## Background

A car body shop moves pressed panels between welding stations with robot grippers. The gripper locates each panel by a 13 mm hole, and the welding fixture must locate it by the same hole. The shop needs a spring-loaded locating pin unit for the gripper. The fixture's own pin meets it tip to tip and pushes it back while the panel passes from one pin to the other. A separate clamp holds the panel.

## Goals

- Pick up a hole lying up to 2.5 mm off centre. The clamped panel then sits on the pin's full diameter, 20 to 25 mm behind the tip.
- Give way by at least 45 mm, and return when the robot withdraws.
- Stay centred on the fixture pin's 120° point, which is at most 5 mm across.
- Push with at least 18 N at first contact and never more than 130 N.
- With the pin out, have at most 0.2 mm of side play either way at the panel, and hold 200 N sideways there.
- Report "pin out" and "pin back" separately at 24 V DC, with switching points that can be reset on the gripper.
- Last one million strokes. Pin and spring must be replaceable with the unit still bolted on.

## Constraints

- Gripper bracket: two M10 bolts and two 8 m6 dowels alternate at 15 mm pitch, a bolt foremost, in a line parallel to the pin and 25 mm from its axis. The pin's tip stands 87 mm ahead of the first bolt.
- The bracket's face lies 12.5 mm from the pin's axis, on either side. Its edge is 13 mm from the axis, and it ends 15 mm beyond the outer holes.
- Only the pin may stand within 55 mm of the tip.
- Room: 240 mm long, 70 x 45 mm in section. Mass: 700 g at most.
- Environment: dust, weld spatter, strong magnetic fields from welding.
- Volume: 1,200 a year, in batches. Mid-priced tooling.

## Design

## What the handover asks for

**1. Travel and force.** The panel starts up to 25 mm behind the tip and must end on the fixture pin's full diameter. I take 50 mm of travel against the 45 asked. The force must stay between 18 and 130 N, so the spring has to be soft and therefore long. That sets the length of the unit.

**2. Side load.** The worst case is 200 N at the front end of the pin's full diameter with the pin out. This is 54 mm ahead of the unit's front plate.

## Housing a long spring

**3. A short body with a tubular cap behind it.** The bracket needs a lug only beside its four holes, so the body can stop at 79 mm. A 72 mm cap holds the rest of the spring. The alternative is one body 151 mm long. Continuing the profile in place of the cap adds about 280 g (1,815 mm² x 72 mm, less 27,400 mm³ of bore, in aluminium). The cap weighs 71 g, so the unit would reach about 830 g, over the limit. It would also need a blind bore 148 mm deep.

**4. The spring.** It is music wire of 2.2 mm, 20.2 mm outside, with 28 active coils.
- Rate: 81,500 x 2.2⁴ / (8 x 18³ x 28) = 1.46 N/mm.
- Fitted 26 mm short of its free length, it gives 38 N with the pin out and 111 N after 50 mm.
- At full stroke it is 83 mm long, 17 mm longer than solid.
- Shear stress at full stroke: 1.18 x 8 x 111 x 18 / (π x 2.2³) = 564 MPa.
- With the pin out it is 193 MPa, so the stress swings 185 MPa either way about a mean of 378. Against an estimated endurance of 338 MPa and shear strength of 1,320 MPa, the fatigue margin is 1 / (185 / 338 + 378 / 1,320) = 1.20.

A stiffer spring at the brief's limits, 2.5 N/mm, would be about 26 mm shorter when solid. At 130 N the same wire would carry 660 MPa, and the fatigue margin is already small.

With 23 coils, still 17 mm from solid, the unit would be 11 mm shorter, but for the same 111 N the spring would give only 22 N with the pin out. That would bring the pin home against about 50 N of side load, instead of 86. A still longer spring would push the sleeve further out of the bore at assembly. With this one relaxed, 22 mm of the sleeve is still inside.

The free length is over eight times the mean diameter, so the spring could buckle. Pockets of 21 mm in sleeve and cap enclose it except for 50 mm in the middle, and that gap closes as the pin goes in.

## Keeping a long pin straight

**5. Two bearings far apart.** The pin runs in a hole in the front plate. Its foot is screwed to a sleeve that runs in the body's bore. The plate's hole alone, with 8.5 mm of bearing length and 0.05 mm clearance, would let the pin swing over 0.3 mm. A 17 mm bush would just meet the limit, but it would add 8 mm of length, and its front edge would carry about 850 N instead of 400. The sleeve is needed anyway to seat the spring, so it serves as the second bearing.

The play adds up as follows, at nominal sizes. The guide allows 0.025 mm and the plate's spigot 0.01. At the sleeve's rear end, 53.5 mm behind the guide's outer edge, the bore allows 0.02 and the pin's seat 0.01. At the front of the full diameter that gives 0.035 + 54 x 0.065 / 53.5 = 0.10 mm either way.

**6. Pin and sleeve as two pieces.** A one-piece steel plunger would need 25 mm bar for a 13 mm pin, and steel round the magnet would short its field. The pin is case-hardened 16MnCr5 and the sleeve phosphor bronze. Under 200 N the pin sees 200 x 54 / 213 mm³ = 51 MPa at the guide. The joint at its foot carries about 8.4 Nm. An M5 screw at 10 Nm clamps it with about 10 kN, and the joint would open at about 18 Nm.

**7. The pin's tip.** The shank is 12.95 mm for the 13 mm hole. A taper of 10° a side over 18 mm brings the tip to 6.6 mm, so it finds a hole 3.2 mm off centre. A 120° dimple 5 mm across centres the fixture's point. At full stroke 22 mm of pin still stands out, so the taper never enters the guide.

**8. The front plate.** It is hardened 42CrMo4, because it is both guide and front stop. A 24.98 mm spigot centres it in the 25 mm bore. Its screws stand 18 and 16.2 mm from the axis. At 18 mm on the lug's side, the thread would break 1 mm into the first bolt hole. Moved in, it leaves 0.8 mm there and 1.2 mm to the bore. The plate therefore fits one way round only.

## Signals and air through a closed housing

**9. Magnet and slot switches.** A ring magnet rides on the sleeve, and two weld-field-immune cylinder switches sit in T-slots on the body's bevels. Fixed sensors screwed through the wall could not be moved along the stroke. The slots face away from the lug, so the bracket covers neither. The slots end 5 mm from the bore.

**10. No vent.** A vent would draw in dust. A 2 mm hole through the sleeve lets air pass from one side to the other. Only the pin's own 6.6 cm³ is squeezed, which costs an estimated 2 N until it leaks past the guide.

## Making 1,200 a year

- **Body:** extruded 6061-T6, sawn, milled, bored and hard anodised. A year's bodies are about 95 m of profile before sawing waste, and the die forms both T-slots. The lug's faces carry milling stock, and the bore is cut 0.025 mm over for its coat.
- **Cap:** 6061-T6 turned from 2 inch bar, flange milled. The flange's ends keep the bar's round.
- **Front plate:** laser cut, spigot milled and holes drilled, hardened. Spigot, guide and faces are then ground.
- **Pin:** turned, case hardened, ground on shank, taper and foot.
- **Sleeve:** turned in two chuckings, with running face and pin seat in the same one. Flats milled, breather drilled.
- **Spring:** coiled with closed ends.
- **Bought:** four M5 x 16 screws, one M5 x 20, five lock washers, the magnet and two switches.

## Assembly, cap first

1. Screw the cap to the body and put in the greased spring.
2. Glue the magnet into the sleeve's groove. Seat the pin, hold the sleeve's flats with a 22 mm spanner and drive the pin screw from the spring side.
3. Slide the sleeve into the bore. Pass the plate over the pin, press it home against at most 38 N and hold it there while fitting its two screws.
4. Slide in the switches, set them and clamp them.

## Check against the brief

- **Hole 2.5 mm off centre:** met, 3.2 mm. Full diameter starts 18 mm behind the tip.
- **Travel 45 mm:** met, 50 mm between stops.
- **Fixture point:** met, 120° dimple 5 mm across.
- **18 to 130 N:** met without side load, 38 and 111 N, also with a spring 10% off. Friction under side load adds to the force. With 2 N for the air, only 17 N is left for it at full stroke, or 6 N with a spring 10% stiff. Whether that is enough must be worked out before release, from the side load that the shop has yet to give.
- **Play 0.2 mm:** met at nominal sizes, 0.10 mm, and 0.13 mm with the bore at the top of H7. The other parts' tolerances have still to be set, so that they and wear stay within the 0.07 mm left.
- **200 N sideways:** met. The guide takes about 400 N, and the plate's two screws hold about 1,500 N by friction. The pin's 51 MPa compares with a core yield strength of about 600, and the 8.4 Nm at its foot with 18.
- **Return:** met at low side load only. Guide and sleeve together carry three times the side load, and the panel rubs on the pin with the load itself. At a friction of 0.11 the spring brings the pin home against about 38 / (4 x 0.11), or 86 N. A panel dragging harder holds it back. Before release, the shop must say how hard its panel bears on the pin, and the return must be tried at that load, as the friction is a guess. If the pin hangs, the friction must come down, as the 11 mm of length still free would give the spring only about 11 N more. How to lower it has still to be worked out, and the model has nothing for it yet.
- **Signals:** resetting is met, as both switches slide along their slots. So is 24 V, as they take 10 to 30 V DC. Switching through the body's wall is to be tested.
- **One million strokes:** to be tested. The spring's estimated fatigue margin is only 1.20 with unpeened wire.
- **Replacement on the gripper:** met. The plate's two screws release pin, sleeve and spring; a new pin takes one more screw, at its foot. The plate must be held while its screws come out, as the spring pushes it 26 mm forward, with 38 N at first.
- **Bracket:** met. The tip is 72 + 6 + 9 = 87 mm ahead of the first bolt. The body clears the bracket's edge by 1 mm.
- **Clear length of 55 mm:** met, 65.4 mm to the screw heads.
- **Room:** met, 229 mm long and 62.4 x 38 mm over the cap's flange.
- **Mass 700 g:** met by calculation, about 620 g.
- **Dust and spatter:** to be tested. There is no wiper; only the guide's square edge scrapes the pin.
- **Weld fields:** to be tested with the switches in place.
- **Mid-priced:** not costed. Prices for 1,200 a year have to be obtained first.

design.py (build123d, millimetres) builds the pieces and their assembly, and ends with product, the parts list, where each made piece names the folder of its shop programs. Its other words: bodies: what moves as one, the first standing still; joins: how the copies of a body hold; joints: a tree, each at 0 in the pose drawn; holds_by: the pair that keeps a setting, or hand, or load; stops: copies that meet at the end of a range; springs: their two ends; order: each copy with the way it comes from, and how far; show: about six seconds of the product at work; stands: false if it is held, hung or bolted down; mounted: what a wall, door or bench holds; comes_out: pulls right out; part_of: the larger machine; carries: the load of its use; yearly: how many are made in a year; spec: the ratings, loads, sizes and flows of such a product.

FILE: design.py
"""Spring-loaded locating pin unit for a robot gripper."""
from math import radians, sqrt, tan

from build123d import *


STROKE = 50

# Body: z = 0 at its front face, the lug toward +x
BODY_L, BODY_W, BODY_H = 79, 62, 38
BACK = 25  # axis to the narrow face opposite the lug
LUG = 25  # thickness and projection
LUG_END = BODY_W - BACK
SHOULDER = LUG_END - LUG
BEVEL = 22.5  # axis to each bevel
SLOT_ANGLES = (225, 135)  # near and far bevel
CORNER = 1
SLOT_MOUTH, SLOT_W, SLOT_DEPTH, SLOT_LIP = 5.5, 7, 5, 1.5  # T-slot for 5 mm cylinder switches
SLOT_FLOOR = BEVEL - SLOT_DEPTH
DIE_R = 0.4  # radius in the corners of the extruded slots
BORE = 25  # H7 when coated
LEAD_IN = 0.5  # chamfer on bores, on the spigot and on the pin's foot
MOUNT_X, MOUNT_FIRST, MOUNT_PITCH = 25, 9, 15
BOLT_HOLE, DOWEL = 11, 8  # for M10 bolts (ISO 273) and 8 m6 dowels (ISO 8734)
DOWEL_HOLE = DOWEL - 0.02  # undersize reamer, for a press fit
BOLT_Z = (MOUNT_FIRST, MOUNT_FIRST + 2 * MOUNT_PITCH)
DOWEL_Z = tuple(z + MOUNT_PITCH for z in BOLT_Z)

# Socket screws ISO 4762 M5 on lock washers DIN 7980, tightened to 5 Nm in the body and 10 Nm in the pin
M5, M5_PITCH, M5_CORE, M5_CLEAR = 5, 0.8, 4.2, 5.5
HEAD_D, HEAD_H, KEY, HEAD_CHAMFER, END_CHAMFER = 8.5, 5, 4, 0.5, 0.6
SCREW_L, PIN_SCREW_L = 16, 20
WASHER_D, WASHER_BORE, WASHER_T = 8.8, 5.1, 1.6  # a split ring pressed flat, drawn without its gap
THREAD_DEPTH, CORE_DEPTH = 12, 15  # in the body's ends and in the pin
DRILL_POINT = 140

# Front plate: z = 0 at its outer face
PLATE_L, PLATE_W, PLATE_T, PLATE_FLAT = 44.5, 32, 6, 10
WEB = 0.8  # between the first bolt hole and the thread beside it
LUG_SCREW_X = MOUNT_X - BOLT_HOLE / 2 - WEB - M5 / 2  # the screw on the lug's side is set in, so that its thread clears that hole
PLATE_SCREWS = (-18, LUG_SCREW_X)
SPIGOT_D, SPIGOT_L, SPIGOT_ROOT = BORE - 0.02, 3, 0.5  # centres the guide in the body's bore
GUIDE, GUIDE_L = 13, PLATE_T + SPIGOT_L  # ground with the spigot; its square outer edge scrapes the pin

# Sleeve: z = 0 at its front face
SLEEVE_D, SLEEVE_L, SLEEVE_CHAMFER = BORE - 0.04, 45, 1
COLLAR_D = BORE - 0.5  # ahead of the magnet; clear of the bore, so a spanner's marks do no harm
FLATS, FLATS_L = 22, 6  # a 22 spanner holds the collar while the pin screw is turned
SEAT_D, SEAT_DEPTH = GUIDE - 0.03, 3  # centres the pin's foot
SLEEVE_FLOOR = 12
POCKET = 21  # guides the spring, in sleeve and cap
GROOVE_Z, GROOVE_W = 7, 3.2  # the magnet ends its travel under a switch at each end of the stroke
MAGNET_D, MAGNET_BORE, MAGNET_W, MAGNET_SLIT = 24.5, 20.5, 3, 0.5
GREASE_Z, GREASE_W, GREASE_DEPTH = (17, 32), 3, 0.4  # packed with PTFE grease, which also coats bore, guide and spring
BREATHER_D = 2  # passes the air through the sleeve and damps its return, so the housing is shut against dirt
BREATHER_X, BREATHER_ANGLE = 6.75, 10  # it leaves the floor between washer and spring, and slants past the pin's seat

# Pin: z = 0 at its tip
PIN_D, PIN_OUT = GUIDE - 0.05, 72
PIN_L = PIN_OUT + GUIDE_L + SEAT_DEPTH
TAPER_L, TAPER_ANGLE = 18, 10
TIP_D = PIN_D - 2 * TAPER_L * tan(radians(TAPER_ANGLE))
TIP_R = 0.4  # rounds the rim that meets the panel
DIMPLE_D, DIMPLE_ANGLE = 5, 120  # takes the point of a NAAMS locating pin
DIMPLE_DEPTH = DIMPLE_D / 2 / tan(radians(DIMPLE_ANGLE / 2))

# Cap: z = 0 at the face that lies on the body
CAP_D, CAP_L = 30, 72
FLANGE_D = 50.8  # the flange's ends keep the round of the 2 inch bar
FLANGE_W, FLANGE_T, FLANGE_FLAT, FLANGE_ANGLE = 36, 5, 15, 40
CAP_SCREWS = (-20, 20)
CAP_BORE, CAP_FLOOR = 26, 3
CAP_STOP = SPIGOT_L + SLEEVE_L + STROKE - BODY_L  # the shoulder that ends the stroke

# Spring: rated 38 N with the pin out and 111 N at full stroke
WIRE, SPRING_D, COILS, PRELOAD = 2.2, 20.2, 28, 26
SPRING_L = BODY_L - SPIGOT_L - SLEEVE_FLOOR + CAP_L - CAP_FLOOR

# Cylinder switch: z = 0 on the slot's floor, x from its nose to its lead
SWITCH_L, SWITCH_W, SWITCH_H, SWITCH_R = 28, 5, 6, 1.5
NOTCH_X, NOTCH_L, NOTCH_FLOOR, NOTCH_R = 20.5, 8, 1.5, 0.8
RIB_X, RIB_GAP, RIB_DEPTH = 26, 1.2, 1.5
WING_L, WING_W, WING_T = 5.5, 6.6, 1.8  # the screw lifts this nut against the slot's lips
WING_Z = SLOT_DEPTH - SLOT_LIP - WING_T
CLAMP_M, CLAMP_PITCH = 3, 0.5
CLAMP_HEAD_D, CLAMP_HEAD_H, CLAMP_TOP, CLAMP_SLIT, CLAMP_KEY = 4.8, 1.2, 5.2, 0.6, 1.5
OUTLET_D, OUTLET_L, LEAD_D, LEAD_L, LEAD_Z = 3.8, 3, 3, 4, 2.2  # the three-core cable to the robot's wiring is drawn as its stub
GRIP_L = 0.6  # the housing is moulded round a neck and a collar of the outlet, each this long
SWITCH_NOSES = (0, 73.5)  # as set, from the body's front face: the near one reports pin out, the far one pin in

# Heights in the unit
BODY_Z = PIN_OUT + PLATE_T
CAP_Z = BODY_Z + BODY_L
SLEEVE_Z = BODY_Z + SPIGOT_L
SPRING_Z = SLEEVE_Z + SLEEVE_FLOOR
UP, FAR_SIDE = (Align.CENTER, Align.CENTER, Align.MIN), (Align.CENTER, Align.MIN, Align.MIN)


def mirrored(half):
    """The whole outline from its half above the x axis."""
    return [*half, *((x, -y) for x, y in reversed(half))]


def body_outline(stock=0):
    """The body's corners, with that much stock on each mounting face of the lug."""
    reach, side, face = BEVEL * sqrt(2), BODY_H / 2, LUG / 2 + stock
    return mirrored([(LUG_END, LUG / 2 - CORNER), (LUG_END - CORNER - stock, face), (SHOULDER, face),
                     (SHOULDER, side - CORNER), (SHOULDER - CORNER, side), (side - reach, side), (-BACK, reach - BACK)])


def body_section(stock=0):
    with BuildSketch() as section:
        Polygon(*body_outline(stock), align=None)
        with Locations(*(Rot(0, 0, angle) * Pos(SLOT_FLOOR, 0) for angle in SLOT_ANGLES)):
            RectangleRounded(SLOT_DEPTH - SLOT_LIP, SLOT_W, DIE_R, align=(Align.MIN, Align.CENTER), mode=Mode.SUBTRACT)
            Rectangle(2 * SLOT_DEPTH, SLOT_MOUTH, align=(Align.MIN, Align.CENTER), mode=Mode.SUBTRACT)
    return section.sketch


def tapped_hole():
    """The room of a blind M5 hole, from z = 0 down."""
    point = M5_CORE / 2 / tan(radians(DRILL_POINT / 2))
    with BuildPart(mode=Mode.PRIVATE) as hole:
        with BuildSketch(Plane.XZ):
            Polygon((0, 0), (0, -CORE_DEPTH - point), (M5_CORE / 2, -CORE_DEPTH), (M5_CORE / 2, -THREAD_DEPTH), (M5 / 2, -THREAD_DEPTH),
                    (M5 / 2, 0), align=None)
        revolve(axis=Axis.Z)
    return hole.part


def rims(part, d):
    """The round edges of that diameter, from the lowest up."""
    return part.edges().filter_by(GeomType.CIRCLE).filter_by(lambda e: abs(2 * e.radius - d) < 1e-3).sort_by(Axis.Z)


def make_body():
    section, tapped = body_section(), tapped_hole()
    with BuildPart() as body:
        extrude(section, BODY_L, dir=(0, 0, 1))
        Hole(BORE / 2)
        chamfer(rims(body, BORE), LEAD_IN)
        with BuildSketch(Plane.XZ):
            with Locations(*((MOUNT_X, z) for z in BOLT_Z)):
                Circle(BOLT_HOLE / 2)
            with Locations(*((MOUNT_X, z) for z in DOWEL_Z)):
                Circle(DOWEL_HOLE / 2)
        extrude(amount=LUG, both=True, mode=Mode.SUBTRACT)
        with Locations(*((x, 0, BODY_L) for x in CAP_SCREWS)):
            add(tapped, mode=Mode.SUBTRACT)
        with Locations(*((x, 0, 0) for x in PLATE_SCREWS)):
            add(tapped, rotation=(180, 0, 0), mode=Mode.SUBTRACT)
    return body.part


def flange_outline():
    """The diamond that is cut across the cap's round flange."""
    x, y = FLANGE_FLAT / 2, FLANGE_W / 2
    point = x + y / tan(radians(FLANGE_ANGLE))
    return [(point, 0), (x, y), (-x, y), (-point, 0), (-x, -y), (x, -y)]


def make_cap():
    with BuildPart() as cap:
        with BuildSketch():
            Polygon(*flange_outline(), align=None)
            Circle(FLANGE_D / 2, mode=Mode.INTERSECT)
            with Locations(*((x, 0) for x in CAP_SCREWS)):
                Circle(M5_CLEAR / 2, mode=Mode.SUBTRACT)
        extrude(amount=FLANGE_T)
        Cylinder(CAP_D / 2, CAP_L, align=UP)
        Cylinder(CAP_BORE / 2, CAP_STOP, align=UP, mode=Mode.SUBTRACT)
        Cylinder(POCKET / 2, CAP_L - CAP_FLOOR, align=UP, mode=Mode.SUBTRACT)
        chamfer([rims(cap, CAP_BORE)[0], rims(cap, POCKET)[0]], LEAD_IN)
    return cap.part


def plate_outline():
    x, y, flat = PLATE_L / 2, PLATE_W / 2, PLATE_FLAT / 2
    return mirrored([(x, flat), (flat, y), (-flat, y), (-x, flat)])


def make_front_plate():
    with BuildPart() as plate:
        with BuildSketch():
            Polygon(*plate_outline(), align=None)
            with Locations(*((x, 0) for x in PLATE_SCREWS)):
                Circle(M5_CLEAR / 2, mode=Mode.SUBTRACT)
        extrude(amount=PLATE_T)
        Cylinder(SPIGOT_D / 2, GUIDE_L, align=UP)
        fillet(rims(plate, SPIGOT_D)[0], SPIGOT_ROOT)
        Hole(GUIDE / 2)
        chamfer([rims(plate, SPIGOT_D)[-1], rims(plate, GUIDE)[-1]], LEAD_IN)
    return plate.part


def make_pin():
    tapped = tapped_hole()
    with BuildPart() as pin:
        with BuildSketch(Plane.XZ):
            Polygon((0, DIMPLE_DEPTH), (DIMPLE_D / 2, 0), (TIP_D / 2, 0), (PIN_D / 2, TAPER_L), (PIN_D / 2, PIN_L), (0, PIN_L), align=None)
        revolve(axis=Axis.Z)
        fillet(rims(pin, TIP_D), TIP_R)
        chamfer(rims(pin, PIN_D)[-1], LEAD_IN)
        with Locations((0, 0, PIN_L)):
            add(tapped, mode=Mode.SUBTRACT)
    return pin.part


def make_sleeve():
    with BuildPart() as sleeve:
        Cylinder(COLLAR_D / 2, GROOVE_Z, align=UP)
        chamfer(rims(sleeve, COLLAR_D)[0], SLEEVE_CHAMFER)
        with PolarLocations(FLATS / 2, 2, start_angle=90):
            Box(BORE, BORE, FLATS_L, align=(Align.MIN, Align.CENTER, Align.MIN), mode=Mode.SUBTRACT)
        with Locations((0, 0, GROOVE_Z)):
            Cylinder(SLEEVE_D / 2, SLEEVE_L - GROOVE_Z, align=UP)
        chamfer(rims(sleeve, SLEEVE_D)[-1], LEAD_IN)
        Hole(M5_CLEAR / 2)
        Cylinder(SEAT_D / 2, SEAT_DEPTH, align=UP, mode=Mode.SUBTRACT)
        with Locations((0, 0, SLEEVE_FLOOR)):
            Cylinder(POCKET / 2, SLEEVE_L, align=UP, mode=Mode.SUBTRACT)
        chamfer(rims(sleeve, POCKET)[-1], LEAD_IN)
        with BuildSketch(Plane.XY.offset(GROOVE_Z)):
            Circle(BORE / 2)
            Circle(MAGNET_BORE / 2, mode=Mode.SUBTRACT)
        extrude(amount=GROOVE_W, mode=Mode.SUBTRACT)
        with BuildSketch(*(Plane.XY.offset(z) for z in GREASE_Z)):
            Circle(BORE / 2)
            Circle(SLEEVE_D / 2 - GREASE_DEPTH, mode=Mode.SUBTRACT)
        extrude(amount=GREASE_W, mode=Mode.SUBTRACT)
        with Locations(Pos(BREATHER_X, 0, SLEEVE_FLOOR) * Rot(0, -BREATHER_ANGLE, 0)):
            Cylinder(BREATHER_D / 2, SLEEVE_L, mode=Mode.SUBTRACT)
    return sleeve.part


def ring(outside, inside, height):
    with BuildPart() as part:
        Cylinder(outside / 2, height, align=UP)
        Hole(inside / 2)
    return part.part


def make_spring():
    return ring(SPRING_D, SPRING_D - 2 * WIRE, SPRING_L)


def make_magnet():
    with BuildPart() as magnet:
        Cylinder(MAGNET_D / 2, MAGNET_W, align=UP)
        Hole(MAGNET_BORE / 2)
        Box(MAGNET_SLIT, MAGNET_D, MAGNET_W, align=FAR_SIDE, mode=Mode.SUBTRACT)
    return magnet.part


def make_lock_washer():
    return ring(WASHER_D, WASHER_BORE, WASHER_T)


def make_screw(length=SCREW_L):
    with BuildPart() as screw:
        Cylinder(HEAD_D / 2, HEAD_H, align=UP)
        chamfer(rims(screw, HEAD_D)[-1], HEAD_CHAMFER)
        with Locations((0, 0, -length)):
            Cylinder(M5 / 2, length, align=UP)
        chamfer(rims(screw, M5)[0], END_CHAMFER)
        with BuildSketch(Plane.XY.offset(HEAD_H)):
            RegularPolygon(KEY / 2, 6, major_radius=False, rotation=30)
        extrude(amount=-HEAD_H / 2, mode=Mode.SUBTRACT)
    return screw.part


def make_switch():
    lead = make_switch_lead()
    with BuildPart() as switch:
        Box(SWITCH_L, SWITCH_W, SWITCH_H, align=(Align.MIN, Align.CENTER, Align.MIN))
        fillet(switch.edges().filter_by(Axis.X).group_by(Axis.Z)[-1], SWITCH_R)
        with Locations((NOTCH_X, 0, NOTCH_FLOOR)):
            Box(NOTCH_L, SWITCH_W, SWITCH_H, align=UP, mode=Mode.SUBTRACT)
        shoulder = switch.faces().filter_by(Axis.X).sort_by(Axis.X)[1]
        fillet(shoulder.edges().sort_by(Axis.Z)[-1], NOTCH_R)
        with Locations((RIB_X, 0, SWITCH_H - RIB_DEPTH)):
            Box(RIB_GAP, SWITCH_W, RIB_DEPTH, align=UP, mode=Mode.SUBTRACT)
        add(lead, mode=Mode.SUBTRACT)
    return switch.part


def make_switch_nut():
    with BuildPart() as nut:
        with Locations((NOTCH_X, 0, WING_Z)):
            Box(WING_L, WING_W, WING_T, align=UP)
            fillet(nut.edges().filter_by(Axis.X), DIE_R)
            Hole(CLAMP_M / 2)
    return nut.part


def make_switch_screw():
    with BuildPart() as screw:
        with Locations((NOTCH_X, 0, NOTCH_FLOOR)):
            Cylinder(CLAMP_M / 2, CLAMP_TOP - NOTCH_FLOOR, align=UP)
        with BuildSketch(Plane.XY.offset(CLAMP_TOP)):
            with Locations((NOTCH_X, 0)):
                Circle(CLAMP_HEAD_D / 2)
        extrude(amount=-CLAMP_HEAD_H)
        with BuildSketch(Plane.XY.offset(CLAMP_TOP)):
            with Locations((NOTCH_X, 0)):
                Rectangle(CLAMP_HEAD_D, CLAMP_SLIT)
                RegularPolygon(CLAMP_KEY / 2, 6, major_radius=False, rotation=30)
        extrude(amount=-CLAMP_SLIT, mode=Mode.SUBTRACT)
    return screw.part


def make_switch_lead():
    with BuildPart() as lead:
        with Locations(Pos(SWITCH_L, 0, LEAD_Z) * Rot(0, 90, 0)):
            Cylinder(OUTLET_D / 2, OUTLET_L, align=UP)
            with Locations((0, 0, -2 * GRIP_L)):
                Cylinder(LEAD_D / 2, 2 * GRIP_L + LEAD_L, align=UP)
                Cylinder(OUTLET_D / 2, GRIP_L, align=UP)
    return lead.part


if __name__ == "__main__":
    washer, screw = make_lock_washer(), make_screw()
    switch, switch_nut, switch_screw, switch_lead = make_switch(), make_switch_nut(), make_switch_screw(), make_switch_lead()
    seats = [*(Pos(x, 0, CAP_Z + FLANGE_T) for x in CAP_SCREWS), *(Pos(x, 0, PIN_OUT) * Rot(180, 0, 0) for x in PLATE_SCREWS)]
    slots = [Rot(0, 0, angle) * Location(Plane((SLOT_FLOOR, 0, BODY_Z + z), (0, 0, way), (1, 0, 0)))
             for angle, z, way in zip(SLOT_ANGLES, SWITCH_NOSES, (1, -1))]
    assembly = Compound(children=[
        Pos(0, 0, BODY_Z) * make_body(),  # Body-1
        Pos(0, 0, CAP_Z) * make_cap(),  # Cap-1
        Pos(0, 0, PIN_OUT) * make_front_plate(),  # Front plate-1
        Location() * make_pin(),  # Pin-1
        Pos(0, 0, SLEEVE_Z) * make_sleeve(),  # Sleeve-1
        Pos(0, 0, SLEEVE_Z + GROOVE_Z) * make_magnet(),  # Magnet-1
        Pos(0, 0, SPRING_Z) * make_spring(),  # Spring-1
        *[seat * washer for seat in seats],  # Lock washer
        *[seat * Pos(0, 0, WASHER_T) * screw for seat in seats],  # Screw
        Pos(0, 0, SPRING_Z) * washer,  # Lock washer-5
        Pos(0, 0, SPRING_Z + WASHER_T) * make_screw(PIN_SCREW_L),  # Pin screw-1
        *[slot * switch for slot in slots],  # Switch
        *[slot * switch_nut for slot in slots],  # Switch nut
        *[slot * switch_screw for slot in slots],  # Switch screw
        *[slot * switch_lead for slot in slots],  # Switch lead
    ])

SENSOR = "magnetic cylinder switch for T-slots, 28 x 5 x 6, 10 to 30 V DC, weld-field immune"
SENSOR_PARTS = ("Switch", "Switch nut", "Switch screw", "Switch lead")
SWITCH_TOPS = (SWITCH_NOSES[0] + SWITCH_L + LEAD_L, SWITCH_NOSES[1])
FRONT, REAR = [0, 0, -1], [0, 0, 1]

product = {
    "name": "Spring-loaded robot transfer locating pin unit",
    "yearly": 1200,
    "pieces": {
        "Body": {"folder": "body", "material": "aluminium 6061-T6", "finish": "#77777a anodised aluminium"},
        "Cap": {"folder": "cap", "material": "aluminium 6061-T6", "finish": "aluminium"},
        "Front plate": {"folder": "front_plate", "material": "alloy steel 42CrMo4", "finish": "blackened steel"},
        "Pin": {"folder": "pin", "material": "case-hardening steel 16MnCr5", "finish": "steel"},
        "Sleeve": {"folder": "sleeve", "material": "phosphor bronze", "finish": "bronze"},
        "Spring": {"folder": "spring", "material": "spring steel", "finish": "steel"},  # music wire
        "Magnet": {"bought": f"flexible split ring magnet {MAGNET_D} x {MAGNET_BORE} x {MAGNET_W}, rubber-bonded NdFeB, 0.6 T, axial poles",
                   "material": "rubber NBR", "finish": "black rubber", "grams": 2.2},  # magnet powder in a rubber binder
        # Class 12.9 screws with a blue coat; all five are set with removable thread adhesive, which no join names
        "Screw": {"bought": f"ISO4762 M5x{SCREW_L}", "material": "alloy steel 42CrMo4", "finish": "#17709a coated steel"},
        "Pin screw": {"bought": f"ISO4762 M5x{PIN_SCREW_L}", "material": "alloy steel 42CrMo4", "finish": "#17709a coated steel"},
        "Lock washer": {"bought": "lock washer DIN 7980 M5", "material": "spring steel", "finish": "#d6d68c zinc steel", "grams": 0.5},
        "Switch": {"bought": SENSOR, "material": "PP", "finish": "#dcdc28 plastic", "grams": 1.5},
        "Switch nut": {"bought": SENSOR, "material": "stainless steel 304", "finish": "stainless steel", "grams": 0.4,
                       "threads": [{"male": False, "d": CLAMP_M, "pitch": CLAMP_PITCH, "from": [NOTCH_X, 0, WING_Z], "to": [NOTCH_X, 0, WING_Z + WING_T]}]},
        "Switch screw": {"bought": SENSOR, "material": "stainless steel 304", "finish": "stainless steel", "grams": 0.3,
                         "threads": [{"male": True, "d": CLAMP_M, "pitch": CLAMP_PITCH, "from": [NOTCH_X, 0, CLAMP_TOP - CLAMP_HEAD_H], "to": [NOTCH_X, 0, NOTCH_FLOOR]}]},
        "Switch lead": {"bought": SENSOR, "material": "PVC", "finish": "grey plastic", "grams": 0.1},
    },
    "bodies": {"body": ["Body-1"], "pin": ["Pin-1", "Sleeve-1", "Magnet-1", "Pin screw-1", "Lock washer-5"],
               **{f"switch {n}": [f"{part}-{n}" for part in SENSOR_PARTS] for n in (1, 2)}},
    "joins": [["Magnet-1", "Sleeve-1", "glue"]],
    "joints": [{"name": "stroke", "type": "turn-slide", "on": "body", "moves": "pin", "at": [0, 0, BODY_Z], "axis": REAR, "range": [0, STROKE]},
               # With its screw slackened, a switch slides up to the cap's flange or out at the front; the screw's turn is no joint
               *({"name": f"setting {n}", "type": "slide", "on": "body", "moves": f"switch {n}", "at": [0, 0, BODY_Z], "axis": REAR,
                  "range": [-top, BODY_L - top], "comes_out": True, "holds_by": [f"Switch nut-{n}", "Body-1"]}
                 for n, top in enumerate(SWITCH_TOPS, 1))],
    "stops": [{"joint": "stroke.slide", "at": 0, "between": ["Sleeve-1", "Front plate-1"]},
              {"joint": "stroke.slide", "at": STROKE, "between": ["Sleeve-1", "Cap-1"]},
              {"joint": "setting 1", "at": BODY_L - SWITCH_TOPS[0], "between": ["Switch lead-1", "Cap-1"]},
              {"joint": "setting 2", "at": BODY_L - SWITCH_TOPS[1], "between": ["Switch-2", "Cap-1"]}],
    "springs": [{"copy": "Spring-1", "from": ["pin", [0, 0, SPRING_Z]], "to": ["body", [0, 0, SPRING_Z + SPRING_L]]}],

    "order": [
        {"put": ["Body-1"]},
        {"put": ["Cap-1"], "from": REAR, "travel": 20},
        {"put": ["Lock washer-1", "Lock washer-2"], "from": REAR, "travel": CAP_L},
        {"put": ["Screw-1", "Screw-2"], "from": REAR, "travel": CAP_L + SCREW_L},
        {"put": ["Spring-1"], "from": FRONT, "travel": BODY_L + CAP_L},
        {"group": "plunger", "steps": [
            {"put": ["Sleeve-1"]},
            {"put": ["Magnet-1"], "from": FRONT, "travel": 15},
            {"put": ["Pin-1"], "from": FRONT, "travel": 10},
            {"put": ["Lock washer-5"], "from": REAR, "travel": SLEEVE_L},
            {"put": ["Pin screw-1"], "from": REAR, "travel": SLEEVE_L + PIN_SCREW_L}]},
        {"put": ["@plunger"], "from": FRONT, "travel": SLEEVE_L + 10},
        {"put": ["Front plate-1"], "from": FRONT, "travel": PIN_L},
        {"put": ["Lock washer-3", "Lock washer-4"], "from": FRONT, "travel": PIN_L},
        {"put": ["Screw-3", "Screw-4"], "from": FRONT, "travel": PIN_L},
        *({"put": [f"{part}-{n}" for part in SENSOR_PARTS], "from": FRONT, "travel": BODY_L + 10} for n in (1, 2)),
    ],
    "show": [{"move": {"stroke.slide": STROKE}, "seconds": 2}, {"move": {"stroke.slide": 0}, "seconds": 1},
             {"move": {"stroke.slide": STROKE}, "seconds": 2}, {"move": {"stroke.slide": 0}, "seconds": 1}],
    "stands": False,
    "mounted": ["Body-1"],
    "part_of": "robot gripper",

    "carries": [{"on": ["Pin-1"], "newtons": 111, "way": REAR}],
    "spec": {"size": [BODY_W, BODY_H, CAP_Z + CAP_L], "grams": 620, "mates": [["Body-1", f"holes {2 * MOUNT_PITCH}"]],
             "loads": [{"on": "Pin-1", "newtons": 200, "way": [0, 1, 0], "at": [0, 0, TAPER_L]}]},
}
